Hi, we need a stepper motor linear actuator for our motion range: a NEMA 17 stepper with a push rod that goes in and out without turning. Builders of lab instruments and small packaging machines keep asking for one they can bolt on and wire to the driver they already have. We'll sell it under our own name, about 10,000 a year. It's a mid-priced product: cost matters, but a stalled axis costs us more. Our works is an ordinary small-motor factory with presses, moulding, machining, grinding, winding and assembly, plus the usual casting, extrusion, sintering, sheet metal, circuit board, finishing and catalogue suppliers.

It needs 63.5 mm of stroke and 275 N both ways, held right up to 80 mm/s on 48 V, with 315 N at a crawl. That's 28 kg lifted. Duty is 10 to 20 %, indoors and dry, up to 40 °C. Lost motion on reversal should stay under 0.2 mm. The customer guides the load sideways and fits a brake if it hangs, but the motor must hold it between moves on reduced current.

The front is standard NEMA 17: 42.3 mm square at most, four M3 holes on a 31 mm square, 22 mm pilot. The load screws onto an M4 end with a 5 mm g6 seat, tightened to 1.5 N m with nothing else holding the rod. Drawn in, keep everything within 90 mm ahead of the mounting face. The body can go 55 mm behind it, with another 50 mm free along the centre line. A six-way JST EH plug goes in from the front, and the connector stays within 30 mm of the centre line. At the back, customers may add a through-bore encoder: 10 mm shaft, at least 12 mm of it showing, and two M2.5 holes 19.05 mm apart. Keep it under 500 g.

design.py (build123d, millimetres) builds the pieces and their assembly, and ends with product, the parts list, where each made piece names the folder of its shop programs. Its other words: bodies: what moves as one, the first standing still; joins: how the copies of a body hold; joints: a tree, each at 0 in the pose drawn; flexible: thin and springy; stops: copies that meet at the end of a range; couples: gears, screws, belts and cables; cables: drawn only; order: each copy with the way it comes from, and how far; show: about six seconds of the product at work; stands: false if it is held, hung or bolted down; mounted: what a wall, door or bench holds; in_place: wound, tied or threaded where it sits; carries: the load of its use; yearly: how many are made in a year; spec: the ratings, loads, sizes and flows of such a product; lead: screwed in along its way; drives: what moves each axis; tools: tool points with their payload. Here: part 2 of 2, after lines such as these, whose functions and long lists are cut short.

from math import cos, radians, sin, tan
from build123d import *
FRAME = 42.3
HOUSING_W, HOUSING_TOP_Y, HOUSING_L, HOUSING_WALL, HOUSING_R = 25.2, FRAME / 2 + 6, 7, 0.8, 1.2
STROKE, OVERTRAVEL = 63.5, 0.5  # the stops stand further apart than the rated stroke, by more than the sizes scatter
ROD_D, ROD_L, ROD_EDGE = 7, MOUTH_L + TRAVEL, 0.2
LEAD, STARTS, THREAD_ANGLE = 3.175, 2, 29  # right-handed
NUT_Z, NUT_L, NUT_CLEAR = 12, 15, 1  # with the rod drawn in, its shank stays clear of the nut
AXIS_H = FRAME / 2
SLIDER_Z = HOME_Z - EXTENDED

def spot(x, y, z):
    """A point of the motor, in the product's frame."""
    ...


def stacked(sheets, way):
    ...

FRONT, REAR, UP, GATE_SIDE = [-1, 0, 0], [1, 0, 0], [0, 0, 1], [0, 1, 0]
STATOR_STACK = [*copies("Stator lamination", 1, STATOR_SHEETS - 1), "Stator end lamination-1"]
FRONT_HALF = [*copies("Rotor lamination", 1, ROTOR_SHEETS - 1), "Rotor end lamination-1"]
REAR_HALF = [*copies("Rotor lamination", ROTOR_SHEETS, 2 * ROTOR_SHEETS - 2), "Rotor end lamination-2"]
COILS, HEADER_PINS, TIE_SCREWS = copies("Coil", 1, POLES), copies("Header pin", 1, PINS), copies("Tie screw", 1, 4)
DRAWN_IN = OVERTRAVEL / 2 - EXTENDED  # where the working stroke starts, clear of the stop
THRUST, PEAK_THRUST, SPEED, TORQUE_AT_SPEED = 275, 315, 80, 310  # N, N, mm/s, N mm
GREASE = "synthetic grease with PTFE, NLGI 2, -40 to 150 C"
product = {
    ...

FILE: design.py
    "order": [
        {"group": "front half", "steps": stacked(FRONT_HALF, FRONT)},
        {"group": "rear half", "steps": stacked(REAR_HALF, REAR)},
        {"group": "rotor", "steps": [
            {"put": ["Hollow shaft-1"]},
            {"put": ["Nut-1"], "from": GATE_SIDE, "travel": 15},  # it goes in as melt, through a key hole
            {"put": ["@rear half"], "from": FRONT, "travel": 40},
            {"put": ["Magnet-1"], "from": FRONT, "travel": 25},
            # a stepped comb in the tooth gaps holds the halves half a pitch apart, within 0.2 degrees, while the bond cures
            {"put": ["@front half"], "from": FRONT, "travel": 25},  # once the bond has cured, the rotor is ground on its journals
            {"put": ["Inner ring-1", "Outer ring-1"], "from": FRONT, "travel": 15},
            {"put": ["Inner ring-2", "Outer ring-2"], "from": REAR, "travel": 30}]},
        {"group": "board", "steps": [
            {"put": ["Board-1"]},
            {"put": ["Header-1", *HEADER_PINS], "from": FRONT, "travel": 10}]},
        {"group": "stator", "steps": [
            *stacked(STATOR_STACK, REAR),  # the stack is honed before its formers go in
            {"put": ["Front former-1"], "from": FRONT, "travel": 20},
            {"put": ["Rear former-1"], "from": REAR, "travel": 20},
            {"put": COILS, "in_place": "wound"},
            {"put": ["@board"], "from": REAR, "travel": 15},
            {"put": ["Connector housing-1"], "from": REAR, "travel": 15}]},
        {"group": "rear cap", "steps": [
            {"put": ["Rear cap-1"]},
            {"put": ["Insulating film-1"], "from": FRONT, "travel": 15}]},
        {"group": "rod", "steps": [
            {"put": ["Push rod-1"]},
            {"put": ["Slider-1"], "from": GATE_SIDE, "travel": 15},  # it goes on as melt
            {"put": ["Lead screw-1"], "from": REAR, "travel": 20},  # the pin's hole is drilled through both after this
            {"put": ["Cross pin-1"], "from": UP, "travel": 15}]},
        {"group": "ring", "steps": [
            {"put": ["Bearing ring-1"]},
            {"put": ["Wave spring-1"], "from": REAR, "travel": 5}]},
        {"put": ["Front cap-1"]},
        {"put": ["Shim-1"], "from": REAR, "travel": 15},
        {"put": ["@stator"], "from": REAR, "travel": 15},
        {"put": ["@rotor"], "from": REAR, "travel": 50},
        {"put": ["@rear cap"], "from": REAR, "travel": 30},
        {"put": TIE_SCREWS, "from": REAR, "travel": 45},  # the rotor is magnetised after this
        {"put": ["@ring"], "from": FRONT, "travel": 15},  # it sets the float; its locker cures before the tube goes in
        {"put": ["@rod"], "from": FRONT, "travel": 85, "lead": LEAD, "at": spot(0, 0, NUT_Z), "grease": GREASE},
        {"put": ["Guide tube-1"], "from": FRONT, "travel": 100, "grease": GREASE},  # its turns in the collar take rod and rotor round with it
        {"put": ["Front bush-1"], "from": FRONT, "travel": 35},
        {"put": ["Circlip-1"], "from": FRONT, "travel": 35},
    ],
    "show": [
        {"move": {"stroke": DRAWN_IN}, "seconds": 0.8},
        {"move": {"stroke": DRAWN_IN + STROKE}, "seconds": 2.2},
        {"move": {"stroke": DRAWN_IN + STROKE / 2}, "seconds": 1},
        {"move": {"stroke": DRAWN_IN}, "seconds": 1.2},
        {"move": {"stroke": 0}, "seconds": 0.8},
    ],
    "stands": False,
    "mounted": ["Front cap-1"],
    "carries": [{"on": ["Push rod-1"], "newtons": THRUST, "way": REAR}],
    "spec": {
        "grams": 430,
        "size": [None, FRAME, AXIS_H + HOUSING_TOP_Y],
        "volts": 48,
        "watts": 11,
        "mates": [["Front cap-1", "NEMA 17"], ["Push rod-1", "M4"]],
        "work": [{"drive": "rotor", "by": "motor", "out": "stroke", "travel": STROKE, "newtons": THRUST, "rated": TORQUE_AT_SPEED}],
        "loads": [{"on": "Push rod-1", "newtons": THRUST, "way": way, "at": spot(0, 0, SLIDER_Z - ROD_L)} for way in (FRONT, REAR)],
    },
}
